We need an electric stair-climbing hand truck for the people who deliver washing machines, boilers and catering gear to buildings without a lift. Today that's two strong people and a lot of bad backs. One person should be able to take 250 kg up or down a normal staircase: steps up to 190 mm high, treads 250 mm deep or more. The load's centre sits up to 130 mm in front of the frame. Lightly loaded I want 30 steps a minute; with a full load it may go slower. If the power fails or the hand comes off the controls, the load stays where it is. On the way down the truck mustn't roll off the edge of a step by itself.

It has to pass a 600 mm doorway, fold to under 1,300 mm long for the van, and weigh no more than 36 kg. Tall and short operators both use it, and they'll haul on the handle with 500 N. Give them somewhere to pass a 25 mm load strap. Keep to 48 V and a 400 W drive, with 1.3 hours of ordinary delivery work on a charge, and let the battery come off for charging. It runs on the 3.00-4 pneumatic tyres that our service vans carry, rated at 150 kg each.

We'd build about 2,000 a year, and the factory cost should land near 1,500 dollars. We have the usual machine shop, sheet metal, welding, gear cutting and coating, and suppliers for forgings, castings of every sort, extrusions, mouldings, stampings, tube work and circuit boards. Show me how you'd do it, and tell me where it's tight.

# The design

**What one step asks for**

Truck and load weigh about 280 kg, or 2.75 kN. The operator's balancing hand adds roughly 300 N, so I design the lift for 3.04 kN. The torque depends on how far the lifting shaft stands from the point that carries it, so that distance comes first.

A three-wheel star has to span from tread to tread: 314 mm on a 190 by 250 step, hence a radius of 181 mm and 2.75 kN × 0.181 m = 498 N m before the hand is counted. Tracks spread the load, but must bridge two step edges, which costs length and mass in a truck that folds into a van. I choose a double-ended arm on each side, with rollers at 138 mm. One end comes down on the tread above and lifts the wheels after it, and each half turn climbs one step. The worst torque, with the arm level, is 3.04 kN × 0.138 m = 420 N m.

The shaft stands 32 mm behind the wheel axle and 66 mm above it. With the truck laid back 40 degrees and its tyres against a 190 mm riser, the roller lands about 67 mm in from the edge. At the top of the lift the tyres are level with the tread.

**A drive that holds its load**

Thirty steps a minute is 15 rpm at the arms. A 6,000 rpm motor then allows a ratio of 400 at most. The 400 W motor peaks at 3.8 N m, and a worm drive starting from rest is about 40% efficient, so 420 N m needs at least 276. I take 11:100 spur teeth and a 39-tooth worm wheel, 354.5 in all. That gives 539 N m at peak and 180 N m continuously.

A planetary reducer would waste less, but the load could drive it backwards and only the brake would hold it. The worm's lead angle is 4.5 degrees; friction of 0.1 corresponds to 5.7 degrees, so it locks at rest. A turning, oiled worm can run on, so the motor also has a spring-applied brake of 1.5 N m. Even with no friction at all, the load brings back only 420 / 354.5 = 1.2 N m.

The wheel is phosphor bronze on a case-hardened worm, at 66 mm centres. Its tooth force is 420 N m / 50.15 mm = 8.4 kN. Bronze is the weaker metal, so its teeth are 1 mm thicker than standard and the worm's thread 1 mm thinner, before backlash. The roots are 28 mm wide and 6.5 mm thick: 46 MPa mean shear with one tooth carrying everything. Taper roller bearings take the worm's thrust.

The wheel sits on a hollow hub, and a keyed 28 mm shaft slides through after the gear case is in its housing. If one arm takes the whole 420 N m, the 24 mm left under the keyway sees 155 MPa in torsion. That arm's 3.04 kN, 48 mm further out, adds 108 MPa of bending: 289 MPa together, against about 750 MPa yield for tempered 42CrMo4. Fatigue at the keyway isn't shown, and has to be worked out. Each arm tip has a roller on both sides of its 10 mm plate, so the load doesn't twist the arm.

**Frame and toe plate**

A welded frame needs jigs, and its aluminium softens at the joints. I bolt five 30 × 30 crossbars between two extruded rails. Four are ordinary T-slot profile, which helps the cost.

The hard place is the toe hinge. The load's centre is 140 mm from the pivot: 2.45 kN × 0.14 m = 343 N m. The hinge bar's heel bears under the lowest crossbar about 15 mm behind the pivot, so it lifts that bar with 23 kN. The end screws alone would slip, so four 8 mm dowels take it at 5.8 kN each, 114 MPa in shear. This bar has its own section, solid at the back where the dowels stand. The 8 mm plate is 7075. It hangs from its front row of screws, where the countersinks leave 267 mm of width: 2.45 kN × 138 mm gives about 119 MPa.

**Wheels, and the edge on the way down**

Each wheel runs on a 20 mm stub axle in a cast bracket, braced to the rail by a box strut. Half the weight, 44 mm outside the bracket, gives 60 N m and 77 MPa. The strut's upper fitting leaves a gap at the rail for the strap.

A hand brake would depend on the operator seeing the edge. Instead, a small feeler wheel beside each tyre touches the ground ahead of where the tyre does. When it drops over an edge, its lever turns an eccentric shoe that wedges in the wheel's drum. A spring that passed centre could hold the feeler up and let the truck roll off an edge. So the pedal's arm is angled up 26 degrees, which keeps the spring 8 degrees past centre even with the feeler lifted: about 130 N at 3.9 mm from the pivot gives 0.5 N m. The spring pulls 20 mm beside the lever's bushes and so loads them with about 420 N together; at a friction of 0.1 they take 0.25 N m, which leaves 2 N at the feeler. Each pedal lifts its feeler only while held down, as the model shows it. Dirt in the bushes could still hold a feeler up, so its drop from fully lifted has to be tested. As drawn, the shoe meets the drum on level ground at about 43 degrees of tilt, so the eccentric's angle must change. Whether the shoe then stays clear on level ground with the truck laid back past 40 degrees, lets go when the truck is pulled back from an edge, and stops the tyres near enough to the edge for the arms to carry them over, has to be tested.

**Handle and controls**

Hauling with 500 N gives 230 N m at the joints. Friction discs would need a heavy clamp, so each joint has 36 face teeth, which set the handle in 10 degree steps. At 115 N m a side the teeth push apart with at most 4.6 kN, or 125 MPa in the M8 stud. Springs part them when the levers are slackened. The 22 × 3 tube sees 133 MPa just past the joint's stem, and the hardened steel stem 286 MPa where it enters the tube.

The run key must be held down; letting go stops the drive and closes the brake. The pod's cable runs inside the handle, loops round the joint with enough slack for its whole swing, then goes down the far rail and along a covered crossbar slot to the controller. A plug under the joint lets the handle come off.

**Battery**

Thirty-nine 2.6 Ah cells, 13 in series and three side by side, give 48 V and 375 Wh. The controller draws 20 A at most, 6.7 A a cell. The pack slides backwards off a dock, is held by the key lock, and has its own charging socket.

**Processes for 2,000 a year**

Gear case, brackets and rims are gravity die cast in A356: cheaper tools than pressure dies, and sound metal for bored seats. They need draft and milling stock. The drive housing is folded 3 mm sheet, because a casting over 400 mm tall would need a costly die; it is too deep to fold in one, so two halves are welded down the front. Toothed joints are investment cast, battery and pod cases injection moulded. Motor, bearings, seals, tyres, cells and lock are bought.

**Order of assembly and service**

The worm's lower bearing is laid in the gear case, then the wheel goes in and the worm is screwed in along its lead. The lower cone can't be pressed onto the worm beforehand, because it wouldn't pass the wheel. A 26 mm hole in the case's foot lets an anvil back the cone during pressing, and a cap then shuts it. Motor and controller follow, then housing, shaft and arms. The drive goes onto the frame with six screws from the front. The back cover comes off for the electronics; the oil stays in for life.

**Check against the brief**

The model below doesn't yet have the changes I call for to the tyres, the lift, the motor, the edge brake's shoe and the holding of wheels and rollers; all hold up its release, and so do the test of the edge brake and the sums still open.

- Payload 250 kg: met for torque, with a drive peak of 539 N m against 420. The tyres carry about 280 kg of their 300 together, but 310 when the operator's hand adds its 300 N: slightly over their rating, so missed there. With the truck at its 36 kg limit each bears (250 + 36 + 31) / 2 = 159 kg, which takes a 3.00-4 tyre of a higher load rating: can your vans carry that one? Whether 300 N of hand balances every load is to be tested. A full-load climb exceeds the motor's continuous 180 N m for part of every step, and its root mean square over a half turn is about 255 N m: the motor needs better cooling or more continuous torque. Its heating and the bronze wheel's wear are then to be tested.
- Steps of 190 mm: to be tested. The tyres come level with the tread only at 40 degrees of tilt; at 30 they must roll up the last 11 mm, which at full weight takes over 1.1 kN against a 500 N haul, so the arms must be longer or the shaft lower. At 40 the axle ends right over the edge, so 250 mm treads need the same test. Oil level and vent are also tight at 40.
- Speed: met at 48 V, 34 steps a minute at light load against 30; at the pack's lowest 39 V it has to be worked out.
- Holding on power loss: met for the arms, by worm and brake. Wheels and rollers turn freely, so the operator must still steady the truck: missed there. Both need brakes that spring shut when the run key is let go or the power fails, with a hand release for level ground that closes again when let go, leaving the hand only the balance to keep; fitting them to the turning arms within the 3 kg left has to be worked out. Stopping at an edge: to be tested, with the feelers always sprung down; a pedal held down takes that side's edge brake off.
- Width: met, 539 mm of 600. Folded length: met, about 1,160 mm from tyre to rail cap, or 1,195 mm with the feelers sprung down, under 1,300.
- Mass: the design figure is 30 kg; adding up the pieces gives nearer 33. That's too close to 36 to call met with the holding brakes still to come: to be added up with them, and weighed.
- Handle pull of 500 N: met for a single haul, 133 MPa against the tube's 240 MPa yield; its life under repeated hauling has to be worked out. Adjustment: met, in 10 degree steps. Strap: met, a 30 mm gap for 25.
- 48 V and 400 W: met, 1.27 N m at 3,000 rpm. Battery off for charging: met, with the key turned to release. Run time: 1.3 hours at a mean draw of 288 W, to be tested; steady full-load climbing will shorten it.
- Cost: not costed; every piece must be priced before release. Standard profile, gravity dies and the folded housing serve it; the large bronze wheel works against it.

design.py (build123d, millimetres) builds the pieces and their assembly, and ends with product, the parts list, where each made piece names the folder of its shop programs. Its other words: bodies: what moves as one, the first standing still; joins: how the copies of a body hold; joints: a tree, each at 0 in the pose drawn; after: joints that move first; holds_by: the pair that keeps a setting, or hand, or load; loose: taken away before the rest moves; stops: copies that meet at the end of a range; couples: gears, screws, belts and cables; rolls: how it runs on the floor; springs: their two ends; cables: drawn only; order: each copy with the way it comes from, and how far; show: about six seconds of the product at work; comes_out: pulls right out; along: threaded on before the wire is fixed; limbs: a latch, tab or flap that bends as part of its piece; carries: the load of its use; yearly: how many are made in a year; spec: the ratings, loads, sizes and flows of such a product; drives: what moves each axis; tools: tool points with their payload. Part 1 of 4:

FILE: design.py
"""Electric stair-climbing hand truck, 250 kg.

Places on the truck are given along its frame: u back from the rails' front face, y across from the middle, w up the rails.
"""
import math
from functools import cache

from build123d import *

SIDES = NEAR, FAR = -1, 1
LEAN = 4.5  # the frame leans forward when it stands
DRAFT, MOULD_DRAFT = 1.5, 1  # castings, plastics

# Ladder frame
RAIL_D, RAIL_W, RAIL_L, RAIL_WALL, RAIL_END_WALL = 34, 23, 1146, 3, 6
GROOVE_W, GROOVE_D = 9, 5
INNER = 166  # middle to a rail's inner face
OUTER, RAIL_U = INNER + RAIL_W, RAIL_D / 2
BAR, BAR_SLOT, BAR_LIP, BAR_PORTS = 30, 8, 2.2, 23  # 30 x 30 T-slot profile, slot 8
DRIVE_BARS, MID_BAR, TOP_BAR = (48, 270, 430), 780, 1131
MOUNT_Y = 36  # screws through the bars into the housing
CABLE_D, CABLE_Y, CABLE_W, LOOP_W = 4, 15, 439.5, 975  # the pod cable's ways
COUPLER, COUPLER_U, COUPLER_W, CLIP_T, CLIP_REACH = (8, 36), 23, 1022, 1.2, 12  # its plug under the handle's joint
CAP_H, GROMMET_HOLE, SLOT_COVER_HALF = 3, 8, INNER - 0.3
NUT_PLATE, SLEEVE, SLEEVE_HOLE = (20, 44, 8), (9, 12), 12.2
FOOT_DOWEL, DOWEL_IN, DOWEL_HOLE = (8, 40), 8, 8.1  # the bar is pushed up against its dowels, then screwed tight
DOWEL_PORTS = [(9.5, k * 8) for k in (-1, 1)]
GUARD_U, GUARD_W, GUARD_L, GUARD_D, GUARD_RIM, GUARD_WALL, GUARD_SCREWS = 1, 57, 232, 33, 12, 2.5, 192
GUARD_SPACER, GUARD_BUSH = 2.9, (5.5, SLEEVE[1])  # takes the screws' pull off the plastic
GUARD_SEAT = OUTER + GUARD_SPACER
GUARD_RELIEF = (GUARD_WALL, 123.5), (18, 130)  # out from the rail, radius about the axle: 5 clear of the tyre
GUARD_MID, GUARD_TOP_SCREW = DRIVE_BARS[0] + GUARD_SCREWS / 2, DRIVE_BARS[0] + GUARD_SCREWS

# Toe plate, about its pivot
PIVOT_U, PIVOT_W, PIN_D, PIN_IN, COLLAR = 10, 20, 12, 16, 1.3
TOE_W, TOE_L, TOE_T, TOE_DROP, TOE_HEEL, TOE_TONGUE = 415, 280, 8, 13, -11, 19.5
TOE_BEVEL, TOE_EDGE = 35, 3
WAVE_WASHER, WAVE_H = (13, 24, 1.2), 3.1  # DIN 137 B12 at its working height, 5 when free
HINGE_HALF, HINGE_R = INNER - COLLAR - WAVE_H, 12.5
TOE_SCREWS = [(x, y) for y in (-136, -95, 0, 95, 136) for x in (-2, 12)]
TOE_FOLD = 90 - LEAN + math.degrees(math.atan((TOE_DROP - PIVOT_U) / (TOE_L - TOE_HEEL - TOE_BEVEL + PIVOT_U - 2)))

# Wheels
TYRE_R, TREAD, KNOBS, WHEEL_Y, WHEEL_TURN = 127.5, 4, 40, 230, -54
BEAD_R, RIM_HALF, FLANGE_R, RIM_FACE, HUB_FACE, HUB_R = 50, 27.5, 60, 33, 39.5, 26  # rim for a 3.00-4 tyre
DRUM_R, DRUM_END, RIM_WEB, BEAD_GRIP = 46, -43, 5, 1.4
RIM_SCREW_R, SPOKE_AT, VALVE_AT, SKIM = 39, 217.5, 196, 1
WHEEL_BEARING, SPACER_L = (20, 42, 12), 21  # 6004
AXLE_U, AXLE_HEAD, AXLE_WASHER, AXLE_SOCKET = 150, (27, 5), (17, 30, 3), (8, 7)
FOOT_Z = TOE_DROP + TOE_T - PIVOT_U * math.sin(math.radians(LEAN)) - PIVOT_W * math.cos(math.radians(LEAN))
AXLE_W = (TYRE_R - FOOT_Z - AXLE_U * math.sin(math.radians(LEAN))) / math.cos(math.radians(LEAN))
STRUT_D, STRUT_W, STRUT_WALL, STRUT_Y, PLUG_L = 30, 18, 2, 177, 22
STRUT_TOP, STRUT_SLOPE, STRUT_BOW, STRUT_R, STRUT_LEGS = (54.8, 495), 14, 4, 1500, (150, 105)
BRACKET_SCREWS, FITTING_SCREWS, FOOT_T = (45, 167), (506, 553), 12
BRACKET_IN = STRUT_Y - STRUT_W / 2

# Edge brakes, about the lever's pivot
BRAKE_PIVOT, BRAKE_T, BRAKE_BEND, BRAKE_SWING = (30, -12), 5, 7.5, 42
BRAKE_BUSH, BRAKE_GAP, BRAKE_SEAT, BRAKE_FLAT, EAR_R = (12, 14, 9, 20, 1), 1.2, 10, 4, 13  # the bush's bore, outside, length, flange and wall
BRAKE_Y = BRACKET_IN - BRAKE_GAP  # the lever's outer face
FEELER_AT, FEELER_R, FEELER_W, BRAKE_ARM_R, BRAKE_HUB_R = (-100, -68), 32, 15.6, 10, 12  # the feeler runs ahead of the tyre; the pedal lifts it 10 clear of the floor
PEDAL_ANGLE, PEDAL_L, PEDAL_W, PEDAL_H, POST_R, STOP_REACH = 26, 78, 20, 24, 54, 50  # at this angle the spring stays past centre, and presses the feeler down over the whole swing
SHOE_ARM, SHOE_R, SHOE_L, SHOE_CORE, SHOE_KEY = 4.2, 14.5, 14, 12.5, (3, 1)  # this eccentric wedges in the drum at 16 degrees
SHOE_Z = STRUT_W + 2 * BRAKE_GAP
POST_D, POST_L, POST_GROOVE, POST_THREAD, POST_SLOT = 10, 23.5, 20, 14, 1.5  # the spring swings past the stub axle's end, 1 clear

# Drive housing, about the climbing shaft
SHAFT_U, SHAFT_W = 182, 182
BOX_HALF, BOX_T, BOX_FRONT, BOX_BACK, BOX_TOP, BOX_BOTTOM = 57, 3, RAIL_U + BAR / 2 - SHAFT_U, -17, 263, -143
BULGE_R, BULGE_SLOPE, BULGE_BLEND, BOX_CORNER = 60, 32, 22, 4
COVER_T, COVER_GAP, TIE_Z, TIE_W, TIE_T, TIE_Y = 2, 0.4, -115, 20, 5, 44
COVER_LUG, EDGE_SCREWS, EDGE_ANGLE = (12, 8, 5), (-82, -26), 18  # small screws along the cover's edges: two on its top, one on the bulge
FLANGE_PCD = 85
COVER_BACK, COVER_TOP = SHAFT_U + BOX_BACK + COVER_GAP + COVER_T, SHAFT_W + BOX_TOP + COVER_T

# Reducer, sealed for life with 0.22 l of polyglycol gear oil: it covers the upper bearing, and the spur wheel dips into it
WORM_M, WHEEL_Z, WHEEL_B, WORM_CENTRES, WORM_HALF, WORM_PLAY = 2.5, 39, 28, 66, 22, 0.3
WORM_ANGLE = 4.52  # lead angle: at rest the worm locks itself, and the motor's brake brings it to rest
WHEEL_SHIFT, TOOTH_GAIN = 0.5 * WORM_M, 1  # the bronze teeth are shifted outward, and are thicker by as much as the worm's steel thread is thinner
WHEEL_D = WORM_M * WHEEL_Z / math.cos(math.radians(WORM_ANGLE))
MESH_R = WHEEL_D / 2 + WHEEL_SHIFT
WORM_D, WORM_LEAD = 2 * (WORM_CENTRES - MESH_R), math.pi * WHEEL_D / WHEEL_Z
HOB_R, WHEEL_R = WORM_D / 2 + 1.25 * WORM_M, MESH_R + 1.5 * WORM_M  # the hob that throats the wheel, and the wheel's outside
THROAT_B = 19  # the teeth wrap round the worm over this width, and run straight on to the wheel's faces
SPUR_M, SPUR_Z, PINION_Z, SPUR_SHIFT, SPUR_B, SPUR_LEVEL, SPUR_HUB, SPUR_PLAY = 0.8, 100, 11, 0.4, 11, 60, 12, 0.06
PINION_LEVEL, PINION_B, PINION_NECK, PINION_SLEEVE = SPUR_LEVEL - 0.5, SPUR_B + 1, (7.2, 10), (24, 24)
NOSE_BEARING, NOSE_LEVEL, NOSE_RELIEF = (7, 22, 7), 50.5, 14  # 627: it takes the teeth's force off the motor's shaft
WORM_X = -WORM_CENTRES
MOTOR_X = WORM_X - SPUR_M * (SPUR_Z + PINION_Z) / 2
LOW_TAPER, TOP_TAPER, WORM_SHOULDER = (17, 40, 13.25, 12, 11), (20, 47, 15.25, 14, 12), 33  # 30203 and 30204: bore, outside, widths
WORM_NECK, WORM_END_D, WORM_TOP, WORM_SHIM, TUNNEL_D = 25, 17, 74, 0.5, 42
CLIP_LEVEL = WORM_SHOULDER + TOP_TAPER[2] + WORM_SHIM
TOWER_FOOT, ANVIL_HOLE, END_CAP = -58, 26, (30, 6)  # a press's anvil reaches the lower cone through the foot, which a sealing cap in an H8 bore then shuts
FOOT_STOCK, FOOT_FACE_R = 2, 30  # the stock is at the foot's middle, which is cast crowned for draft
MAIN_BEARING, BEARING_IN, MAIN_SHIM, MAIN_FLOAT, SEAL = (45, 68, 12), 22, (58, 67.9, 0.5), 0.1, (45, 62, 8)  # 61909; the shims are picked for this end float
SEAT_END = BEARING_IN + MAIN_BEARING[2] + MAIN_SHIM[2]
CASE_HALF, CASE_FACE, CASE_BACK, CASE_R, CHAMBER_R, SPIGOT_D, SPIGOT_L = BOX_HALF - BOX_T - 0.1, 26, 21, 59.5, 53.6, 110, 9
LUG_CIRCLE, LUG_R, LUG_ANGLES, LID_T, BOSS_R, NECK_R = 59.2, 5.3, (83, 130, 230, 254, 277), 5, 8.5, 39.5  # the case fills the housing's bulge, so its lugs stand above and below
JOINT_FACE_R, LUG_SPOT, BRIDGE_T = CASE_R + 1.5, 14, 6
PAN_BOTTOM, PAN_FLOOR, PAN_TOP, PAN_R, PAN_SCREW, PLATE_T, CAST_STOCK = 52.8, 58, 75, 45, 36, 6, 1
DOWELS = (WORM_X - 27, 41), (WORM_X + 27, -41)
HUB_HALF, WHEEL_SEAT, HUB_COLLAR, MAGNET_Z = BOX_HALF - BOX_T - 0.2, 50, (54, 5), 39.5
SHAFT_D = 28
MOTOR_W, MOTOR_L, MOTOR_PILOT, MOTOR_PCD, MOTOR_SHAFT, MOTOR_REACH, MOTOR_EAR = 60, 125, 50, 70, 14, 30, 6  # the usual 60 mm servo frame, with its brake
MOTOR_LEVEL, BELL_R, BELL_LOBE, BELL_BORE = 119, 31, 7.3, 44
PLUG_X = WORM_X + 19
MOUNT_U, MOUNT_HALF, MOUNT_H, MOUNT_FOOT, MOUNT_T = 108, 43, 132, 51, 3  # the controller's bracket
BOARD, BOARD_HOLES, BOARD_T, BOARD_UP, BOARD_GAP = (90, 112), (74, 102), 1.6, 74, 3
HEAT_PAD, HEAT_PAD_AT = (62, 24), (8, 20)
SOCKETS = {"battery": (-22, 47), "key": (-38, -4), "brake": (-39, -41), "motor": (-20, -49), "park": (0, -49), "pod": (20, -49)}
PHASE_PADS, FUSE_AT, BOARD_CORNER = [(x, 36) for x in (-11, 8, 27)], (-36, 32.5), 2

# Climbing arms
ARM_R, ARM_T, ARM_Y, ARM_ANGLE = 138, 10, 100, -25.5
ARM_HUB_D, ARM_SPIGOT, END_PLATE = 44, 40, (10.5, 40, 5)
ARM_OUT = ARM_Y + ARM_T + 1.5  # the hub's outer end
ROLLER_R, ROLLER_W, CORE_R, NEEDLES = 20, 18, 15, (16, 22, 16)  # HK1616
ROLLER_PIN_HALF, CORE_BORE = ARM_T / 2 + 1 + ROLLER_W + 0.4, NEEDLES[1] - 0.02

# Handle
JOINT_W, JOINT_R, JOINT_Y, DISC_T, TEETH, TOOTH_H, TOOTH_TIP, TEETH_IN = 1095, 25, 197, 8, 36, 1.25, 1.2, 19.5
KNUCKLE_H, SPRING_SEAT, DISC_SCREW_R, KNUCKLE_POCKET = 21, 9, 13.5, 13
TUBE_D, TUBE_WALL, TUBE_Y, TUBE_START, TUBE_LEGS, TUBE_KINK, TUBE_R = 22, 3, 212, 29, (116, 361), 32.3, 50
STEM_END, STEM_SCREW, TUBE_EXIT = 68, 50, 78
FOAM_D, FOAM_LEG, LEVER_L, LEVER_ANGLE = 30, 66, 63, 35
POD_HALF, POD_REACH, POD_FRONT, POD_BACK, POD_BARREL, POD_WALL = 46, 60, 24, 12, 18, 2.5
POD_TUBE_SCREWS, POD_SCREWS = [(-32, 0), (32, 0)], [(-35, 49), (0, 40), (35, 49)]
KEYS, KEY_ROW, KEY_D, POD_BOARD, POD_BOARD_SCREW, POD_BOARD_Z = (-21, -7, 7, 21), 24.5, 11, (74, 20), 33, 13.2
KEY_MAT, POD_BOARD_HOLES, POD_SOCKETS = 1.2, [(s * POD_BOARD_SCREW, 0) for s in SIDES], {"cable": (0, 5), "display": (16, 5)}
WINDOW, WINDOW_Z, WINDOW_SCREW = (40, 12), 10.5, 24.5
POD_EXIT = -37.5  # the cable enters the tube beyond the clamp screw

# Battery, about the middle of its underside
PACK_U, PACK_HALF, PACK_WIDE, PACK_H, PACK_SEAM, PACK_R, PACK_WALL = 130, 58, 100, 91, 24, 50, 2.5
PACK_BEVEL, PACK_END = 12, (6, 8, 7)  # the ends draw in at the sides, the top and the bottom
PACK_SCREWS, POST_TOP = [(x, y) for x in (-32, 32) for y in (-84, 84)], 46
CELL_D, CELL_L, CELL_PITCH, RIB_TOP, PAD, LINK_T, LINK_W, HOLDER_T = 18.4, 65, 20, 6.5, (96, 140, 2), 0.3, 12, 3
CELL_Z = RIB_TOP + PAD[2] + LINK_T
HOLDER_R, HOLDER_HALF, HOLDER_LEVELS, LINKED = 11.6, 54.3, (12, 44), [g for g in range(12) if g != 6]  # each link joins a group to the next
ROW_PITCH = CELL_PITCH * math.sqrt(3) / 2
GAUGE, GAUGE_ANGLE = (38, 18, 1), 33
DOCK_U, DOCK, DECK_T, DOCK_SCREWS = 120, (90, 92, 19), 3, [(x, y) for x in (-33, 33) for y in (-37.3, 37.3)]
PACK_W = COVER_TOP + DOCK[2]
KEEL_HALF, KEEL_H, SHOE, SHOE_FRONT, SHOE_Y = 23, 3.4, (76, 61, 2), -44, -2  # shoe and dock's mouth lie off centre, so the battery enters one way only
INLET_AT, INLET_HOLE = (12, 83), 12.2  # GX12 socket for the charger
SHOE_SCREWS, CONTACT_X, SOCKET_U, SOCKET_SCREW = [(x, y) for x in (-34, 24) for y in (-17, 17)], -34, 83, 15
LOCK_W, CAM_Z, CAM_L, CAM_EDGE, KEY_ON, KEY_FREE = 433, -29, 32, 9, -45, 90  # the key stands at off; the cam holds the battery there and at on

FRAME = Pos(0, 0, FOOT_Z) * Rot(0, -LEAN, 0)
LOW = Align.CENTER, Align.CENTER, Align.MIN
U, Y, W = Vector(1, 0, 0), Vector(0, 1, 0), Vector(0, 0, 1)


def sin(angle):
    return math.sin(math.radians(angle))


def cos(angle):
    return math.cos(math.radians(angle))


def tan(angle):
    return math.tan(math.radians(angle))


def polar(r, angle, about=(0, 0)):
    return about[0] + r * cos(angle), about[1] + r * sin(angle)


def swung(point, angle):
    return point[0] * cos(angle) - point[1] * sin(angle), point[0] * sin(angle) + point[1] * cos(angle)


def outline(points, plane=Plane.XY):
    """A sketch through corners (x, y) or (x, y, radius)."""
    clockwise = sum(a[0] * b[1] - a[1] * b[0] for a, b in zip(points, [*points[1:], points[0]])) < 0
    with BuildSketch(plane) as sketch:
        Polygon(*[p[:2] for p in points[::-1 if clockwise else 1]], align=None)
        for x, y, radius in (p for p in points if len(p) > 2 and p[2]):
            fillet(sketch.vertices().sort_by_distance((x, y, 0))[0], radius)
    return sketch.sketch


def both_ways(points):
    """Corners on the +y side, followed by their mirror images."""
    return [*points, *[(x, -y, *r) for x, y, *r in reversed(points) if y]]


def turned(points):
    """The half section (r, z) of a round piece."""
    return outline(points, Plane.XZ)


def link(a, ra, b, rb):
    """Two circles and the straight flanks between them."""
    along = math.degrees(math.atan2(b[1] - a[1], b[0] - a[0]))
    flank = math.degrees(math.acos((ra - rb) / math.dist(a, b)))
    with BuildSketch() as sketch:
        with BuildLine():
            ThreePointArc(polar(ra, along + flank, a), polar(-ra, along, a), polar(ra, along - flank, a))
            Line(polar(ra, along - flank, a), polar(rb, along - flank, b))
            ThreePointArc(polar(rb, along - flank, b), polar(rb, along, b), polar(rb, along + flank, b))
            Line(polar(rb, along + flank, b), polar(ra, along + flank, a))
        make_face()
    return sketch.sketch


def peg(x, y, z0, z1, r, draft=MOULD_DRAFT):
    """A drafted boss or core pin of radius r at z0 that narrows toward z1."""
    return Solid.make_cone(r, r - abs(z1 - z0) * tan(draft), abs(z1 - z0), Plane((x, y, z0), z_dir=(0, 0, z1 - z0)))


def drafted(sketch, half):
    """A sketch on the die's parting, drawn out both ways."""
    with BuildPart() as part:
        extrude(sketch, half, taper=DRAFT)
        mirror(about=Plane.XY)
    return part.part


def drawn_down(sketch, depth, draft):
    """A sketch drawn out below z = 0, with draft."""
    with BuildPart() as part:
        extrude(sketch, depth, taper=draft)
        mirror(about=Plane.XY, mode=Mode.REPLACE)
    return part.part


TAP_DRILL = {3: 2.5, 4: 3.3, 5: 4.2, 6: 5, 8: 6.8, 10: 8.5}


def hole(at, along, d, depth, **more):
    """A drilled hole; depth is that of its full diameter."""
    return {"at": tuple(at), "along": tuple(along), "d": d, "depth": depth, **more}


def tapped(at, along, size, thread, depth):
    return hole(at, along, TAP_DRILL[size], depth, tap=size, tap_depth=thread)


def drilled(holes):
    """What drill, tap and countersink take away."""
    cuts = []
    for h in holes:
        r, mouth = h["d"] / 2, [(0, -1)]
        if "countersink" in h:
            mouth += [(h["countersink"] / 2, -1), (h["countersink"] / 2, 0), (r, h["countersink"] / 2 - r)]
        elif "tap" in h:
            mouth += [(h["tap"] / 2, -1), (h["tap"] / 2, h["tap_depth"]), (r, h["tap_depth"])]
        else:
            mouth += [(r, -1)]
        section = turned([*mouth, (r, h["depth"]), (0, h["depth"] + r / tan(59))]).face()
        cuts.append(Plane(h["at"], z_dir=h["along"]) * Solid.revolve(section, 360, Axis.Z))
    return cuts


def half_tooth(r, count, pitch_d, play, shift, pressure=20):
    """Half the angle that an involute tooth takes at this radius; the shift is in mm."""
    base = pitch_d / 2 * cos(pressure)
    unwound = lambda r: math.degrees(math.sqrt(max((r / base) ** 2 - 1, 0)) - math.acos(min(base / r, 1)))
    return 90 / count + math.degrees((2 * shift * tan(pressure) - play) / pitch_d) + unwound(pitch_d / 2) - unwound(r)


def tip_r(module, count, shift):
    return module * (count / 2 + 1 + shift)


def teeth(module, count, play, shift):
    """Involute teeth, 2.25 modules deep, the first on +x; the shift is in modules."""
    base, tip = module * count / 2 * cos(20), tip_r(module, count, shift)
    root = tip - 2.25 * module
    half = lambda r: half_tooth(r, count, module * count, play, module * shift)
    start = max(base, root)
    with BuildSketch() as sketch:
        with BuildLine():
            for turn in (360 * k / count for k in range(count)):
                for way in (-1, 1):
                    ThreePointArc(*[polar(r, turn + way * half(r)) for r in (start, (start + tip) / 2, tip)])
                    if start > root:
                        Line(polar(root, turn + way * half(root)), polar(start, turn + way * half(root)))
                ThreePointArc(*[polar(tip, turn + way * half(tip)) for way in (-1, 0, 1)])
                ThreePointArc(polar(root, turn + half(root)), polar(root, turn + 180 / count), polar(root, turn + 360 / count - half(root)))
        make_face()
    return sketch.sketch


def keyway(width, to, z0, z1):
    """A hub's keyway toward +x."""
    return Solid.make_box(to, width, z1 - z0, Plane((0, -width / 2, z0)))


def key_seat(width, length, floor, z):
    """A shaft's keyway toward +x, with round ends."""
    with BuildPart() as seat:
        with BuildSketch(Plane((floor, 0, z), x_dir=W, z_dir=U)):
            SlotOverall(length, width)
        extrude(amount=width)
    return seat.part


# Ladder frame ---------------------------------------------------------------------------------------------------------
def rail_section(side):
    """The outside and the hollow of the rail; its grooved face lies on y = 0."""
    front, back, floor = RAIL_U - GROOVE_W / 2, RAIL_U + GROOVE_W / 2, GROOVE_D + RAIL_WALL
    skin = [(0, 0, 1), (front, 0, 0.5), (front, GROOVE_D, 0.5), (back, GROOVE_D, 0.5), (back, 0, 0.5), (RAIL_D, 0, 1), (RAIL_D, RAIL_W, 2), (0, RAIL_W, 2)]
    near, far, roof = RAIL_END_WALL, RAIL_D - RAIL_END_WALL, RAIL_W - RAIL_WALL
    room = [(near, floor), (far, floor), (far, roof), (near, roof)]  # solid beside the groove, where the toe's pin and the dowels bear
    return [(x, side * y, r) for x, y, r in skin], [(x, side * y, 0.5) for x, y in room]


def rail_holes(side):
    across = lambda u, w, d, depth=RAIL_W + 1, **more: hole((u, side * RAIL_W, w), -side * Y, d, depth, **more)
    holes = [h for w in (*DRIVE_BARS, TOP_BAR) for h in (across(RAIL_U, w, 8.5, 5), hole((RAIL_U, 0, w), side * Y, SLEEVE_HOLE, 10))]
    holes += [hole((RAIL_U + x, 0, DRIVE_BARS[0] + y), side * Y, DOWEL_HOLE, DOWEL_IN + 1) for x, y in DOWEL_PORTS]
    holes += [across(RAIL_U + i * BAR_PORTS / 2, MID_BAR + k * BAR_PORTS / 2, 5.5) for i in (-1, 1) for k in (-1, 1)]
    holes += [across(PIVOT_U, PIVOT_W, PIN_D, reamed=True), tapped((RAIL_U, side * RAIL_W, GUARD_TOP_SCREW), -side * Y, 5, RAIL_W, RAIL_W + 2), across(RAIL_U, JOINT_W, 8.5, 5)]
    holes += [across(RAIL_U, JOINT_W + k * DISC_SCREW_R, 5.5, 5) for k in (-1, 1)]
    holes += [tapped((RAIL_D, side * (STRUT_Y - INNER), w), -U, size, 8, 10) for size, ws in ((6, BRACKET_SCREWS), (5, FITTING_SCREWS)) for w in ws]
    if side == FAR:
        holes += [across(RAIL_U, LOOP_W, GROMMET_HOLE, 5), hole((RAIL_U, GROOVE_D, CABLE_W + 2), Y, 8.5, 5), tapped((COUPLER_U - CLIP_REACH, RAIL_W, COUPLER_W), -Y, 4, 5, 7)]
    return holes


def rail(side):
    skin, room = rail_section(side)
    with BuildPart() as part:
        extrude(outline(skin), RAIL_L)
        extrude(outline(room), RAIL_L, mode=Mode.SUBTRACT)
        add(drilled(rail_holes(side)), mode=Mode.SUBTRACT)
    return part.part


def make_near_rail():
    return rail(NEAR)


def make_far_rail():
    return rail(FAR)


def bar_side(turn):
    """One T-slot and the corner after it."""
    half, lip = BAR / 2, BAR / 2 - BAR_LIP
    slot = [(half, BAR_SLOT / 2), (lip, BAR_SLOT / 2), (lip, 7.8), (10, 7.8), (6, 3.8)]
    side = [(x, -y, 0.4) for x, y in slot] + [(x, y, 0.4) for x, y in reversed(slot)] + [(half, half, 1.5)]
    return [(*swung(p, turn), p[2]) for p in side]


BAR_BORES = [(0, 0, TAP_DRILL[8]), *[(i * BAR_PORTS / 2, k * BAR_PORTS / 2, TAP_DRILL[5]) for i in (-1, 1) for k in (-1, 1)]]
TOP_BAR_HOLES = [tapped((0, 0, s * INNER), -s * W, 8, 21, 25) for s in SIDES]
MID_BAR_HOLES = [tapped((x, y, s * INNER), -s * W, 5, 15, 18) for s in SIDES for x, y, _ in BAR_BORES[1:]]
MOUNTING_HOLES = [*TOP_BAR_HOLES, *[hole((-BAR / 2, 0, s * MOUNT_Y), U, 6.6, BAR + 1, countersink=13.5) for s in SIDES]]
DRIVE_BAR_HOLES = [*MOUNTING_HOLES, hole((BAR / 2, CABLE_W - DRIVE_BARS[2], -CABLE_Y), -U, 6, 13)]
FOOT_BAR_HOLES = [*MOUNTING_HOLES, *[hole((x, y, s * INNER), -s * W, FOOT_DOWEL[0] - 0.02, FOOT_DOWEL[1] - DOWEL_IN + 1, reamed=True) for s in SIDES for x, y in DOWEL_PORTS]]


@cache
def bar_profile():
    with BuildPart() as part:
        extrude(outline([corner for turn in (0, 90, 180, 270) for corner in bar_side(turn)]), INNER, both=True)
        for x, y, d in BAR_BORES:
            with Locations((x, y)):
                Hole(d / 2)
    return part.part


def bar(holes):
    with BuildPart() as part:
        add(bar_profile())
        add(drilled(holes), mode=Mode.SUBTRACT)
    return part.part


def make_top_bar():
    return bar(TOP_BAR_HOLES)


def make_mid_bar():
    return bar(MID_BAR_HOLES)


def make_drive_bar():
    return bar(DRIVE_BAR_HOLES)


def foot_bar_section():
    """In front and on top it looks like the other crossbars; behind, where the heel bears and the dowels stand, it is solid."""
    half, slot = BAR / 2, BAR_SLOT / 2
    with BuildSketch() as sketch:
        groove = [(slot, half, 0.4), (slot, half - 3, 0.4), (-slot, half - 3, 0.4), (-slot, half, 0.4)]
        add(outline([(half, half, 1.5), *groove, (-half, half, 1.5), *bar_side(180), (half, -half, 1.5)]))
        for x, y, d in BAR_BORES[:3]:
            with Locations((x, y)):
                Circle(d / 2, mode=Mode.SUBTRACT)
    return sketch.sketch


def make_foot_bar():  # the toe's heel lifts it with 23 kN at full load, which four dowels take to the rails
    with BuildPart() as part:
        extrude(foot_bar_section(), INNER, both=True)
        add(drilled(FOOT_BAR_HOLES), mode=Mode.SUBTRACT)
    return part.part


def make_rail_sleeve():  # stands across the rail's hollow, so that the bar's screw can be tightened
    return ring(*SLEEVE, RAIL_W - RAIL_WALL)


def make_guard_spacer():
    return ring(*SLEEVE, GUARD_SPACER)


def make_guard_bush():
    return ring(*GUARD_BUSH, GUARD_SPACER)


def slot_cover_section():
    """A bright strip whose two feet slide in under the slot's lips."""
    leg, under = BAR_SLOT / 2 - 0.15, -BAR_LIP - 0.15
    half = [(leg - 1, 0), (leg - 1, under - 1), (leg + 1, under - 1), (leg + 1, under), (leg, under), (leg, 0), (BAR / 2 - 0.3, 0), (BAR / 2 - 0.3, 1.2)]
    return half + [(-x, y) for x, y in reversed(half)]


def make_slot_cover():
    with BuildPart() as part:
        extrude(outline(slot_cover_section()), SLOT_COVER_HALF, both=True)
    return part.part


def make_rail_cap():
    long, wide = RAIL_D - 2 * RAIL_END_WALL, RAIL_W - GROOVE_D - 2 * RAIL_WALL
    with BuildPart() as part:
        with BuildSketch():
            RectangleRounded(RAIL_D, RAIL_W, 2)
        extrude(amount=CAP_H, taper=5)
        with BuildSketch(Plane.XZ):  # crowned from front to back
            with Locations((0, CAP_H - 100)):
                Circle(100)
        extrude(amount=RAIL_W, both=True, mode=Mode.INTERSECT)
        with BuildSketch():  # plug, oversize in the rail
            with Locations((0, GROOVE_D / 2)):
                RectangleRounded(long + 0.8, wide + 0.7, 1.5)
                RectangleRounded(long - 4, wide - 4, 0.5, mode=Mode.SUBTRACT)
        extrude(amount=-7, taper=0.6)
    return part.part


NUT_PLATE_HOLES = [tapped((0, y, NUT_PLATE[2]), -W, size, NUT_PLATE[2] + 3, NUT_PLATE[2] + 5) for y, size in ((-DISC_SCREW_R, 5), (0, 8), (DISC_SCREW_R, 5))]


def make_nut_plate():
    with BuildPart() as part:
        Box(*NUT_PLATE, align=LOW)
        add(drilled(NUT_PLATE_HOLES), mode=Mode.SUBTRACT)
    return part.part


def guard_body(inset=0):
    """x out from the rail, y along it, z back from the guard's front."""
    with BuildPart() as part:
        plan = both_ways([(inset, GUARD_L / 2 - inset), (GUARD_W - inset, GUARD_L / 2 - inset, 26 - inset)])
        extrude(outline(plan, Plane.XY.offset(GUARD_D)), inset - GUARD_D, taper=MOULD_DRAFT)
        fillet([e for e in part.edges().group_by(Axis.Z)[0] if e.center().X > inset + 2], 8 - inset)
    return part.part


def guard_depth():
    """The guard is deep at the rail and shallow at its rim; it is hollowed for the tyre, whichever way up it is fitted."""
    (x0, r0), (x1, r1) = GUARD_RELIEF
    with BuildPart() as part:
        side = [(-40, -40), (GUARD_W + 40, -40), (GUARD_W + 40, GUARD_RIM), (26, GUARD_RIM, 20), (GUARD_WALL + 1, GUARD_D - 0.5), (-40, GUARD_D - 0.5)]
        extrude(outline(side, Plane.XZ), GUARD_L / 2 + 40, both=True)
        for s in SIDES:
            axle = Plane((0, s * (GUARD_MID - AXLE_W), AXLE_U - GUARD_U), x_dir=Y, z_dir=U)
            add(axle * make_round([(r0, -40), (r0, x0), (r1, x1)]), mode=Mode.SUBTRACT)
    return part.part


def guard_beads():
    with BuildPart() as part:
        with BuildSketch(Plane.XY.offset(0.5)):
            with Locations((14, 0), (34, 0)):
                SlotOverall(172, 4, rotation=90)
        extrude(amount=-1.3, taper=30)
    return part.part


GUARD_HOLES = [hole((0, s * y, RAIL_U - GUARD_U), U, d, 4) for s in SIDES for y, d in ((GUARD_SCREWS / 2, SLEEVE_HOLE), (26, 8.5))]


def guard_moulding():
    with BuildPart() as part:
        add(guard_body())
        add(guard_body(GUARD_WALL), mode=Mode.SUBTRACT)
        with BuildSketch(Plane.XY.offset(1)):  # gussets
            with Locations(*[(13, s * y) for s in SIDES for y in (42, 83)]):
                Rectangle(23, 1.9)
        extrude(amount=GUARD_D - 1, taper=0.6)
        add(guard_depth(), mode=Mode.INTERSECT)
        add(guard_beads())
    return part.part


def make_wheel_guard():
    with BuildPart() as part:
        add(guard_moulding())
        add(drilled(GUARD_HOLES), mode=Mode.SUBTRACT)
    return part.part


# Toe plate ------------------------------------------------------------------------------------------------------------
TOE_TIP = TOE_HEEL - TOE_L + 2
TOE_HOLES = [hole((x, y, 0), W, 5.5, TOE_T + 1, countersink=11.3) for x, y in TOE_SCREWS]


def toe_blank():
    with BuildSketch() as sketch:
        add(outline(both_ways([(TOE_TIP, TOE_W / 2, 35), (TOE_HEEL, TOE_W / 2, 8), (TOE_HEEL, HINGE_HALF, 1), (TOE_TONGUE, HINGE_HALF, 1.5)])))
        add(outline(both_ways([(-210, 133, 28), (-62, 50, 12)])), mode=Mode.SUBTRACT)
    return sketch.sketch


def make_toe_plate():
    with BuildPart() as part:
        extrude(toe_blank(), TOE_T)
        bevel = [(TOE_TIP, TOE_EDGE), (TOE_TIP + TOE_BEVEL, TOE_T), (TOE_TIP, TOE_T)]
        extrude(outline(bevel, Plane.XZ), TOE_W, both=True, mode=Mode.SUBTRACT)
        add(drilled(TOE_HOLES), mode=Mode.SUBTRACT)
    return part.part


def hinge_bar_section():
    """Round in front; the land behind bears under the lowest crossbar."""
    land = DRIVE_BARS[0] - BAR / 2 - PIVOT_W
    return [(-HINGE_R, -TOE_DROP, 0.5), (TOE_TONGUE, -TOE_DROP, 1), (*swung((20.5, land), LEAN), 1), (*swung((8, land), LEAN), 5), (-HINGE_R, HINGE_R - 0.9, HINGE_R - 0.3)]


HINGE_BAR_HOLES = [*[tapped((x, -TOE_DROP, y), Y, 5, 14, 17) for x, y in TOE_SCREWS], *[hole((0, 0, s * HINGE_HALF), -s * W, PIN_D, PIN_IN + 1.5, reamed=True) for s in SIDES]]


def make_hinge_bar():
    with BuildPart() as part:
        extrude(outline(hinge_bar_section()), HINGE_HALF, both=True)
        add(drilled(HINGE_BAR_HOLES), mode=Mode.SUBTRACT)
    return part.part


def pin_profile():
    r, start, end = PIN_D / 2 - 0.025, HINGE_HALF - PIN_IN - INNER, RAIL_W - 0.4
    return [(r - 0.6, start), (r, start + 0.6), (r, -COLLAR), (10, -COLLAR), (10, 0), (r, 0), (r, end - 0.5), (r - 0.5, end)]


PIN_HOLE = tapped((0, 0, pin_profile()[-1][1]), -W, 8, 15, 18)


def solid_round(profile):
    """The half section of a shaft, from its outside (r, z)."""
    return turned([(0, profile[0][1]), *profile, (0, profile[-1][1])])


def make_toe_pin():
    with BuildPart() as part:
        revolve(solid_round(pin_profile()))
        add(drilled([PIN_HOLE]), mode=Mode.SUBTRACT)
    return part.part


# Struts and wheel brackets ----------------------------------------------------------------------------------------------
def strut_path():
    """From the top end, down along -y."""
    knee = (0, -STRUT_LEGS[0])
    bowed = polar(STRUT_R, -STRUT_BOW, (-STRUT_R, knee[1]))
    return (0, 0), knee, bowed, polar(STRUT_LEGS[1], -90 - STRUT_BOW, bowed)


def make_strut():
    top, knee, bowed, end = strut_path()
    with BuildPart() as part:
        with BuildLine() as path:
            Line(top, knee)
            TangentArc(knee, bowed, tangent=(0, -1))
            Line(bowed, end)
        with BuildSketch(Plane.XZ):
            Rectangle(STRUT_D, STRUT_W)
            Rectangle(STRUT_D - 2 * STRUT_WALL, STRUT_W - 2 * STRUT_WALL, mode=Mode.SUBTRACT)
        sweep(path=path.line)
    return part.part


def strut_end(place, slope, across, along):
    """A point beside the strut's end; along runs up the strut."""
    x, y = swung((across, along), slope)
    return place[0] + x, place[1] + y


def strut_plug(place, slope, way):
    """The tongue that stands in the strut's end."""
    half = STRUT_D / 2 - STRUT_WALL - 0.15
    shape = [strut_end(place, slope, -half, -3 * way), strut_end(place, slope, half, -3 * way), (*strut_end(place, slope, half, PLUG_L * way), 3), (*strut_end(place, slope, -half, PLUG_L * way), 3)]
    return drafted(outline(shape), STRUT_W / 2 - STRUT_WALL - 0.15)


FITTING_TOP = STRUT_TOP[0] - RAIL_D, 0
FITTING_SEAT = 9  # the screws' heads bear this far from the rail


def fitting_casting():
    """x back from the rail, y up from the strut's end; the notch takes the load strap."""
    stock = -CAST_STOCK
    shape = [(stock, -4), strut_end(FITTING_TOP, STRUT_SLOPE, -STRUT_D / 2 - 0.5, 0), strut_end(FITTING_TOP, STRUT_SLOPE, STRUT_D / 2 + 0.5, 0), (19, 68.5, 16), (stock, 71),
             (stock, 49), (9, 49, 2), (9, 19, 2), (stock, 19)]
    with BuildPart() as part:
        add(drafted(outline(shape), STRUT_W / 2))
        add(strut_plug(FITTING_TOP, STRUT_SLOPE, -1))
    return part.part


def make_strut_fitting():
    with BuildPart() as part:
        add(fitting_casting())
        split(bisect_by=Plane.YZ)
        for w in FITTING_SCREWS:
            with Locations(Plane((40, w - STRUT_TOP[1], 0), z_dir=U)):
                CounterBoreHole(2.75, 4.75, 40 - FITTING_SEAT, 45)
    return part.part


STRUT_FOOT = tuple(t + d - a for t, d, a in zip(STRUT_TOP, swung(strut_path()[3], STRUT_SLOPE), (AXLE_U, AXLE_W)))
BRAKE_AXIS = math.degrees(math.atan2(BRAKE_PIVOT[1], BRAKE_PIVOT[0]))
FEELER_WAY = math.degrees(math.atan2(FEELER_AT[1], FEELER_AT[0]))
STOP_POST = polar(BRAKE_ARM_R + POST_D / 2, FEELER_WAY - 90, polar(STOP_REACH, FEELER_WAY, BRAKE_PIVOT))
BRACKET_FOOT = RAIL_D - AXLE_U
BRACKET_WINDOWS = [[(-103, 22), (-71, 14), (-71, -9), (-103, -9)], [(-61, 11.5), (-30, 4), (-30, -9), (-61, -9)],
                   [(-103, -19), (-71, -19), (-71, -35), (-103, -50)], [(-61, -19), (-28, -19), (-28, -30), (-61, -34)]]
BRACKET_HOLES = [hole((0, 0, STRUT_W / 2), -W, WHEEL_BEARING[0], STRUT_W + 2, reamed=True), hole((*BRAKE_PIVOT, STRUT_W / 2), -W, BRAKE_BUSH[1], STRUT_W + 2, reamed=True),
                 tapped((*STOP_POST, STRUT_W / 2), -W, 8, STRUT_W + 3, STRUT_W + 5)]

FOOT_HOLES = [hole((BRACKET_FOOT, w - AXLE_W, 0), U, 6.6, FOOT_T + 1) for w in BRACKET_SCREWS]
SEAT_X, SEAT_R, SEAT_FLOOR = BRACKET_FOOT + FOOT_T - 1, 4, -5.5  # milled from the side, for the screws' heads
BRACKET_SEATS = [(w - AXLE_W - way * 5.2, w - AXLE_W + way * 16) for w, way in zip(BRACKET_SCREWS, (-1, 1))]


def bracket_casting():
    """A ribbed fan from the rail to the axle, with an ear for the brake lever; about the axle."""
    foot, heel, slope, reach = BRACKET_FOOT - CAST_STOCK, BRACKET_FOOT + FOOT_T, STRUT_SLOPE - STRUT_BOW, math.hypot(*BRAKE_PIVOT)
    low, high = BRACKET_SCREWS[0] - 9 - AXLE_W, BRACKET_SCREWS[1] + 10 - AXLE_W
    shape = [(foot, low), (heel, low, 3), (heel, -61, 4), (-66, -44, 12), (-3, -39, 14),
             *[(*swung((reach + EAR_R, s * EAR_R), BRAKE_AXIS), EAR_R - 0.5) for s in SIDES], (*swung((13, EAR_R), BRAKE_AXIS), 6),
             (*strut_end(STRUT_FOOT, slope, 17, 0), 1), (*strut_end(STRUT_FOOT, slope, -17, 0), 1), (-36, 18.5, 3), (heel, 36, 5), (heel, high, 3), (foot, high)]
    with BuildPart() as part:
        add(drafted(outline(shape), STRUT_W / 2))
        for window in BRACKET_WINDOWS:
            for s in SIDES:
                side = Plane((0, 0, s * STRUT_W / 2), x_dir=U, z_dir=-s * W)
                extrude(outline([(x, -s * y, 3.5) for x, y in window], side), STRUT_W / 2, taper=DRAFT, mode=Mode.SUBTRACT)
        add(strut_plug(STRUT_FOOT, slope, 1))
    return part.part


def make_wheel_bracket():
    with BuildPart() as part:
        add(bracket_casting())
        split(bisect_by=Plane.YZ.offset(BRACKET_FOOT))
        for a, b in BRACKET_SEATS:
            extrude(Plane.XY.offset(SEAT_FLOOR) * link((SEAT_X + SEAT_R, a), SEAT_R, (SEAT_X + SEAT_R, b), SEAT_R), STRUT_W, mode=Mode.SUBTRACT)
        add(drilled(FOOT_HOLES + BRACKET_HOLES), mode=Mode.SUBTRACT)
    return part.part

# Wheels: z points outward from the tyre's middle --------------------------------------------------------------------------
def make_tyre():  # sold as 260 x 85; on this rim it stands 255 x 78
    base, crown = TYRE_R - TREAD, TYRE_R - 0.3
    carcass = both_ways([(BEAD_R - BEAD_GRIP, RIM_HALF), (FLANGE_R + 0.3, RIM_HALF), (65, 35.5, 6), (90, 40, 60), (base - 10, 35.5, 8), (base - 5.5, 27.5), (base - 1.5, 15.8), (base, 5.2)])
    air = both_ways([(BEAD_R + 5, 21), (FLANGE_R + 4, 22), (69, 32, 6), (90, 36, 56), (base - 13, 31, 11), (base - 4, 13, 36)])
    with BuildPart() as knobs:  # one pitch of the tread
        for r, z, tilt, turn in ((crown, 0, 0, 0), *[(r, s * z, s * tilt, turn) for s in SIDES for r, z, tilt, turn in ((crown - 0.7, 11, 7, 0.5), (crown - 3.4, 22.8, 19, 0))]):
            with BuildSketch(Rot(0, 0, turn * 360 / KNOBS) * Plane((r, 0, z), x_dir=Y, z_dir=(cos(tilt), 0, sin(tilt)))):
                Polygon((8.5, -1.8), (8.5, 1.8), (3.5, 5), (-3.5, 5), (-8.5, 1.8), (-8.5, -1.8), (-3.5, -5), (3.5, -5), align=None)
            extrude(amount=-TREAD - 2)
        for s in SIDES:  # shoulder lugs
            lug = [(base - 7.5, 28.6), (base - 1.8, 29.6), (base - 4.5, 35.6), (base - 10, 37.6), (base - 21, 38.3), (base - 21, 36)]
            extrude(Rot(0, 0, 180 / KNOBS) * outline([(r, s * z) for r, z in lug], Plane.XZ), 6.3, both=True)
    with BuildPart() as part:
        revolve(turned(carcass))
        with PolarLocations(0, KNOBS):
            add(knobs.solids(), clean=False)
        revolve(turned(air), mode=Mode.SUBTRACT)
        with Locations(Rot(0, 0, VALVE_AT)):  # the inner tube's bent valve
            with Locations(Plane((33, 0, 5), z_dir=U)):
                Cylinder(3.5, BEAD_R - 31, align=LOW)
            with Locations((36.5, 0, 3)):
                Cylinder(3.2, 20, align=LOW)
    return part.part


def rim_window(grow, z):
    """A swept window between two spokes, narrow at one end and round at the other."""
    wide, tip, outer = polar(36, 198), polar(42, 106), 45.3
    with BuildSketch(Plane.XY.offset(z)) as sketch:
        with BuildLine():
            ThreePointArc(*[polar(outer + grow, a) for a in (106, 150, 198)])
            ThreePointArc(polar(outer + grow, 198), polar(outer - 36 + grow, 288, wide), polar(72 - outer - grow, 198))
            ThreePointArc(polar(72 - outer - grow, 198), polar(28.5 - grow, 150), polar(84 - outer - grow, 106))
            ThreePointArc(polar(84 - outer - grow, 106), polar(outer - 42 + grow, 16, tip), polar(outer + grow, 106))
        make_face()
    return sketch.sketch


RIM_SCREWS = [polar(RIM_SCREW_R, SPOKE_AT + 120 * k) for k in range(3)]
OUTER_RIM_HOLES = [tapped((x, y, 0), W, 6, 14, 17) for x, y in RIM_SCREWS]


def outer_rim_casting():
    face, hub, bore = RIM_FACE + SKIM, HUB_FACE + SKIM, WHEEL_BEARING[1] / 2
    with BuildPart() as part:
        revolve(turned([(bore - 1.4, RIM_HALF), (45.4, RIM_HALF), (46, 0), (BEAD_R - 0.6, 0), (BEAD_R, RIM_HALF), (FLANGE_R, RIM_HALF), (FLANGE_R - 0.3, face, 1.5), (55.8, face),
                        (55.3, RIM_FACE - 1.5), (53, RIM_FACE - 1.5), (52.5, face), (HUB_R + 0.1, face), (HUB_R - 0.2, hub), (bore - 1, hub)]))
        with BuildPart(mode=Mode.PRIVATE) as window:
            loft([rim_window(0, RIM_HALF).face(), rim_window(0.25, face).face()], ruled=True)
        with BuildPart(mode=Mode.PRIVATE) as boss:
            add(Pos(0, 0, RIM_HALF) * drawn_down(link(polar(RIM_SCREW_R, SPOKE_AT), 5.8, polar(44, SPOKE_AT), 4.2), RIM_HALF, 1.2))
        with PolarLocations(0, 3):
            add(window.part, mode=Mode.SUBTRACT)
            add(boss.part)
        valve = outline([(-5, -1), (5, -1), (4.2, 9.5, 3), (-4.2, 9.5, 3)], Plane((*polar(43, VALVE_AT), 0), x_dir=(*polar(1, VALVE_AT + 90), 0), z_dir=(*polar(1, VALVE_AT), 0)))
        extrude(valve, 9, mode=Mode.SUBTRACT)
    return part.part


def make_outer_rim():
    with BuildPart() as part:
        add(outer_rim_casting())
        revolve(turned([(0, 0), (WHEEL_BEARING[1] / 2, 0), (WHEEL_BEARING[1] / 2, HUB_FACE), (HUB_R + 0.2, HUB_FACE), (HUB_R + 0.2, RIM_FACE), (70, RIM_FACE), (70, 50), (0, 50)]), mode=Mode.SUBTRACT)  # faced bright
        add(drilled(OUTER_RIM_HOLES), mode=Mode.SUBTRACT)
    return part.part


HUB_BACK = STRUT_Y + STRUT_W / 2 + SPACER_L - WHEEL_Y
HUB_SHOULDERS = HUB_BACK + WHEEL_BEARING[2], HUB_BACK + WHEEL_BEARING[2] + SPACER_L
WHEEL_SEAT_R = WHEEL_BEARING[1] / 2 - 0.009  # N7
INNER_RIM_HOLES = [hole((x, y, 0), -W, 6.6, RIM_WEB + 1) for x, y in RIM_SCREWS]


def inner_rim_casting():
    with BuildPart() as part:
        revolve(turned([(17.5, HUB_BACK), (HUB_R - 0.5, HUB_BACK), (HUB_R + 0.2, -RIM_WEB, 2), (44.5, -RIM_WEB), (DRUM_R - 1, DRUM_END), (BEAD_R + 2, DRUM_END), (BEAD_R + 2.5, -32, 2),
                        (FLANGE_R - 0.3, -32, 1.5), (FLANGE_R, -RIM_HALF), (BEAD_R, -RIM_HALF), (BEAD_R - 0.6, 0), (HUB_R + 0.2, 0, 2), (HUB_R - 0.5, RIM_HALF - 0.3), (17.5, RIM_HALF - 0.3), (16.5, 0)]))
    return part.part


def inner_rim_bore():
    seat = WHEEL_SEAT_R
    return [(seat + 0.5, HUB_BACK), (seat, HUB_BACK + 0.5), (seat, HUB_SHOULDERS[0]), (18.5, HUB_SHOULDERS[0]), (18.5, HUB_SHOULDERS[1]), (seat, HUB_SHOULDERS[1]),
            (seat, RIM_HALF - 0.8), (seat + 0.5, RIM_HALF - 0.3)]


def make_inner_rim():
    with BuildPart() as part:
        add(inner_rim_casting())
        revolve(solid_round(inner_rim_bore()), mode=Mode.SUBTRACT)
        revolve(solid_round([(DRUM_R, DRUM_END), (DRUM_R, -RIM_HALF)]), mode=Mode.SUBTRACT)  # brake drum
        add(drilled(INNER_RIM_HOLES), mode=Mode.SUBTRACT)
    return part.part


AXLE_L = HUB_SHOULDERS[1] + WHEEL_BEARING[2] + WHEEL_Y - BRACKET_IN  # head to nut


def axle_profile():
    r, head = WHEEL_BEARING[0] / 2 - 0.01, AXLE_HEAD[0] / 2
    end, shoulder = -AXLE_L - 13, -AXLE_L + 0.8
    return [(6.5, end), (8, end + 1.5), (8, shoulder), (r - 0.6, shoulder), (r, shoulder + 0.6), (r, 0), (head, 0), (head, AXLE_HEAD[1] - 1), (head - 1, AXLE_HEAD[1])]


AXLE_GROOVES = [(6.8, axle_profile()[2][1] - 3, axle_profile()[2][1])]  # thread relief
AXLE_HOLE = hole((0, 0, axle_profile()[0][1]), W, AXLE_SOCKET[0], AXLE_SOCKET[1] + 1)


def make_stub_axle():
    with BuildPart() as part:
        revolve(solid_round(axle_profile()))
        add([*grooves(AXLE_GROOVES), *drilled([AXLE_HOLE])], mode=Mode.SUBTRACT)
        with BuildSketch(Plane.XY.offset(axle_profile()[0][1])):  # a key holds it here while the nut is run up
            RegularPolygon(AXLE_SOCKET[0] / 2 + 0.04, 6, major_radius=False)
        extrude(amount=AXLE_SOCKET[1], mode=Mode.SUBTRACT)
    return part.part


def ring(inside, outside, length):
    with BuildPart() as part:
        Cylinder(outside / 2, length, align=LOW)
        Hole(inside / 2)
    return part.part


SPACER = 20.2, 27


def make_axle_spacer():
    return ring(*SPACER, SPACER_L)


# Edge brakes: x runs along the pedal's arm, z toward the truck's near side -------------------------------------------------
def shoe_angle():
    """Where the eccentric points with the feeler lifted, so that its shoe meets the drum at the end of the lever's swing."""
    reach, contact = math.hypot(*BRAKE_PIVOT), DRUM_R - SHOE_R
    locked = math.degrees(math.acos((reach**2 + SHOE_ARM**2 - contact**2) / (2 * reach * SHOE_ARM)))
    return BRAKE_AXIS + 180 + locked - BRAKE_SWING - PEDAL_ANGLE


FEELER_EYE = swung(FEELER_AT, -PEDAL_ANGLE)
BRAKE_EYES = [(FEELER_EYE, 6.4), ((POST_R, 0), 8.4)]


def brake_blank(length):
    with BuildSketch() as sketch:
        add(link((0, 0), BRAKE_ARM_R, FEELER_EYE, BRAKE_ARM_R))
        Circle(BRAKE_HUB_R)
        Rectangle(length, PEDAL_W, align=(Align.MIN, Align.CENTER))
        for place, d in BRAKE_EYES:
            with Locations(place):
                Circle(d / 2, mode=Mode.SUBTRACT)
        with BuildSketch(mode=Mode.SUBTRACT):  # the seat with its two flats
            Circle(BRAKE_SEAT / 2 + 0.1)
            Rectangle(2 * BRAKE_FLAT + 0.2, 2 * BRAKE_SEAT, rotation=shoe_angle(), mode=Mode.INTERSECT)
    return sketch.sketch


def brake_lever(side):
    """The pedal is bent toward the truck's middle."""
    with BuildPart() as part:
        extrude(brake_blank(PEDAL_L - BRAKE_T - BRAKE_BEND - 2), side * BRAKE_T)
        pedal = [(POST_R + 8, 0), (PEDAL_L, 0, BRAKE_BEND + BRAKE_T), (PEDAL_L, PEDAL_H), (PEDAL_L - BRAKE_T, PEDAL_H), (PEDAL_L - BRAKE_T, BRAKE_T, BRAKE_BEND), (POST_R + 8, BRAKE_T)]
        extrude(outline([(x, side * z, *r) for x, z, *r in pedal], Plane.XZ), PEDAL_W / 2, both=True)
    return part.part


def make_near_brake_lever():
    return brake_lever(NEAR)


def make_far_brake_lever():
    return brake_lever(FAR)


def eccentric_profile():
    """The lever's seat and the journal that runs in the wheel bracket's two bushes."""
    seat, r, end = BRAKE_SEAT / 2 - 0.03, BRAKE_BUSH[0] / 2 - 0.02, 0.4 - BRAKE_T
    return [(seat - 0.4, end), (seat, end + 0.4), (seat, 0), (r - 0.3, 0), (r, 0.3), (r, SHOE_Z)]


ECCENTRIC_HOLE = tapped((0, 0, eccentric_profile()[0][1]), W, 5, 12, 15)
HEAD_GROOVE = SHOE_CORE - SHOE_KEY[1], SHOE_Z + (SHOE_L - SHOE_KEY[0]) / 2, SHOE_Z + (SHOE_L + SHOE_KEY[0]) / 2  # it keys the shoe on; a knurl keeps it from turning


def make_brake_eccentric():
    with BuildPart() as part:
        revolve(solid_round(eccentric_profile()))
        with Locations((SHOE_ARM, 0, SHOE_Z)):
            Cylinder(SHOE_CORE, SHOE_L, align=LOW)
        with Locations((SHOE_ARM, 0, 0)):
            add(grooves([HEAD_GROOVE]), mode=Mode.SUBTRACT)
        with Locations(*[(s * (BRAKE_FLAT + 2), 0, -BRAKE_T) for s in SIDES]):
            Box(4, BRAKE_SEAT, BRAKE_T, align=LOW, mode=Mode.SUBTRACT)
        add(drilled([ECCENTRIC_HOLE]), mode=Mode.SUBTRACT)
    return part.part


def make_brake_shoe():  # 70 Shore D
    key = [(HEAD_GROOVE[0], SHOE_KEY[0] / 2), (SHOE_CORE, SHOE_KEY[0] / 2)]
    with BuildPart() as part:
        revolve(turned(both_ways([*key, (SHOE_CORE, SHOE_L / 2), (SHOE_R - 0.1, SHOE_L / 2, 0.5), (SHOE_R, 0)])))
    return part.part


def post_profile():
    r = POST_D / 2
    return [(3.2, -POST_THREAD), (4, -POST_THREAD + 0.8), (4, 0), (r, 0), (r, POST_L - 0.5), (r - 0.5, POST_L)]


HOOK_SEATS = POST_GROOVE, POST_GROOVE - BRAKE_GAP - BRAKE_T  # one for the post on the bracket, one for that on the lever, so the spring pulls square
POST_GROOVES = [(3.15, -2.5, 0), *[(3, z - 1.25, z + 1.25) for z in HOOK_SEATS]]  # thread relief, seats for the spring's hook


def grooves(rows, outside=50):
    """Square grooves (root radius, from z, to z) in a shaft."""
    return [Solid.revolve(turned([(r, a), (outside, a), (outside, b), (r, b)]).face(), 360, Axis.Z) for r, a, b in rows]


def make_spring_post():
    with BuildPart() as part:
        revolve(solid_round(post_profile()))
        add(grooves(POST_GROOVES), mode=Mode.SUBTRACT)
        with Locations((0, 0, POST_L)):
            Box(2 * POST_D, POST_SLOT, 2 * POST_SLOT, mode=Mode.SUBTRACT)
    return part.part


def feeler_body():
    with BuildPart() as part:
        revolve(turned([(0, 0), (FEELER_R, 0), (FEELER_R - 0.25, FEELER_W, 3.5), (0, FEELER_W)]))
    return part.part


def make_feeler_wheel():
    with BuildPart() as part:
        add(feeler_body())
        with BuildSketch(mode=Mode.PRIVATE) as pockets:  # six ribs on the lever's side
            Circle(FEELER_R - 3)
            Circle(7, mode=Mode.SUBTRACT)
            for turn in (0, 60, 120):
                Rectangle(2 * FEELER_R, 1.6, rotation=turn, mode=Mode.SUBTRACT)
            fillet(pockets.vertices(), 1)
        extrude(pockets.sketch, FEELER_W - 3, taper=MOULD_DRAFT, mode=Mode.SUBTRACT)
        add(peg(0, 0, 0, FEELER_W, 4.25, 0.5), mode=Mode.SUBTRACT)
    return part.part


BRAKE_SPRING_ENDS = (AXLE_U + STOP_POST[0], BRACKET_IN - POST_GROOVE, AXLE_W + STOP_POST[1]), (
    AXLE_U + BRAKE_PIVOT[0] + POST_R * cos(PEDAL_ANGLE), BRACKET_IN - POST_GROOVE, AXLE_W + BRAKE_PIVOT[1] + POST_R * sin(PEDAL_ANGLE))
BRAKE_SPRING = {"wire": 2, "outer": 12, "active_coils": 28, "free_length": 72, "fitted_length": round(math.dist(*BRAKE_SPRING_ENDS) - POST_D - 0.6, 1), "ends": "hooks"}
RELEASE_SPRING = {"wire": 1.2, "outer": 13.5, "active_coils": 3.5, "free_length": 21, "fitted_length": SPRING_SEAT + 1.5, "ends": "closed"}


def make_brake_spring():
    return ring(BRAKE_SPRING["outer"] - 2 * BRAKE_SPRING["wire"], BRAKE_SPRING["outer"], BRAKE_SPRING["fitted_length"])


def make_release_spring():
    return ring(RELEASE_SPRING["outer"] - 2 * RELEASE_SPRING["wire"], RELEASE_SPRING["outer"], RELEASE_SPRING["fitted_length"])


# Drive housing: x back, y across, z up from the climbing shaft -------------------------------------------------------------
def box_side(grow=0, top=0):
    """The housing from the side, from its top front corner round to the bottom one."""
    back, nose = BOX_BACK + grow, (BULGE_R + grow) / sin(BULGE_SLOPE)
    blend = (nose - back) * tan(BULGE_SLOPE)
    return [(BOX_FRONT, BOX_TOP + top), (back, BOX_TOP + top, BOX_CORNER - 1 + top), (back, blend, BULGE_BLEND - grow), (nose, 0, BULGE_R + grow),
            (back, -blend, BULGE_BLEND - grow), (back, BOX_BOTTOM - top, BOX_CORNER - 1 + top), (BOX_FRONT, BOX_BOTTOM - top)]


FLANGE_SCREWS = [polar(FLANGE_PCD / 2, 45 + 90 * k) for k in range(4)]
CLINCH_HOLE, SHAFT_HOLE, NOTCH = 8.7, 48, (7, 9)
MOUNT_HOLES = [(s * MOUNT_Y, w - SHAFT_W) for w in DRIVE_BARS for s in SIDES]


def box_side_blank():
    with BuildSketch() as sketch:
        add(outline([(x, z, r[0] + 1 if r and r[0] < BOX_CORNER else r[0] if r else 0) for x, z, *r in box_side()]))
        Circle(SHAFT_HOLE / 2, mode=Mode.SUBTRACT)
        with Locations(*FLANGE_SCREWS):
            Circle(4.25, mode=Mode.SUBTRACT)
    return sketch.sketch


def box_front_cuts():
    """Seats of the clinch nuts and the notch for the pod's cable; x is across the truck."""
    with BuildSketch() as sketch:
        with Locations(*MOUNT_HOLES):
            Circle(CLINCH_HOLE / 2)
        with Locations((CABLE_Y, BOX_TOP)):
            SlotOverall(2 * NOTCH[1], NOTCH[0], rotation=90)
    return sketch.sketch


def housing_half(side):  # too deep to fold in one, so it is welded down the middle of its front
    inside = BOX_HALF - BOX_T
    with BuildPart() as part:
        angle = [(BOX_FRONT, 0), (BOX_FRONT, BOX_HALF, 2 * BOX_T), (80, BOX_HALF), (80, inside), (BOX_FRONT + BOX_T, inside, BOX_T), (BOX_FRONT + BOX_T, 0)]
        extrude(outline([(x, side * y, *r) for x, y, *r in angle]), 300, both=True)
        extrude(Plane.XZ * box_side_blank(), 80, both=True, mode=Mode.INTERSECT)
        extrude(Plane.YZ.offset(BOX_FRONT) * box_front_cuts(), BOX_T, mode=Mode.SUBTRACT)
    return part.part


def make_near_housing():
    return housing_half(NEAR)
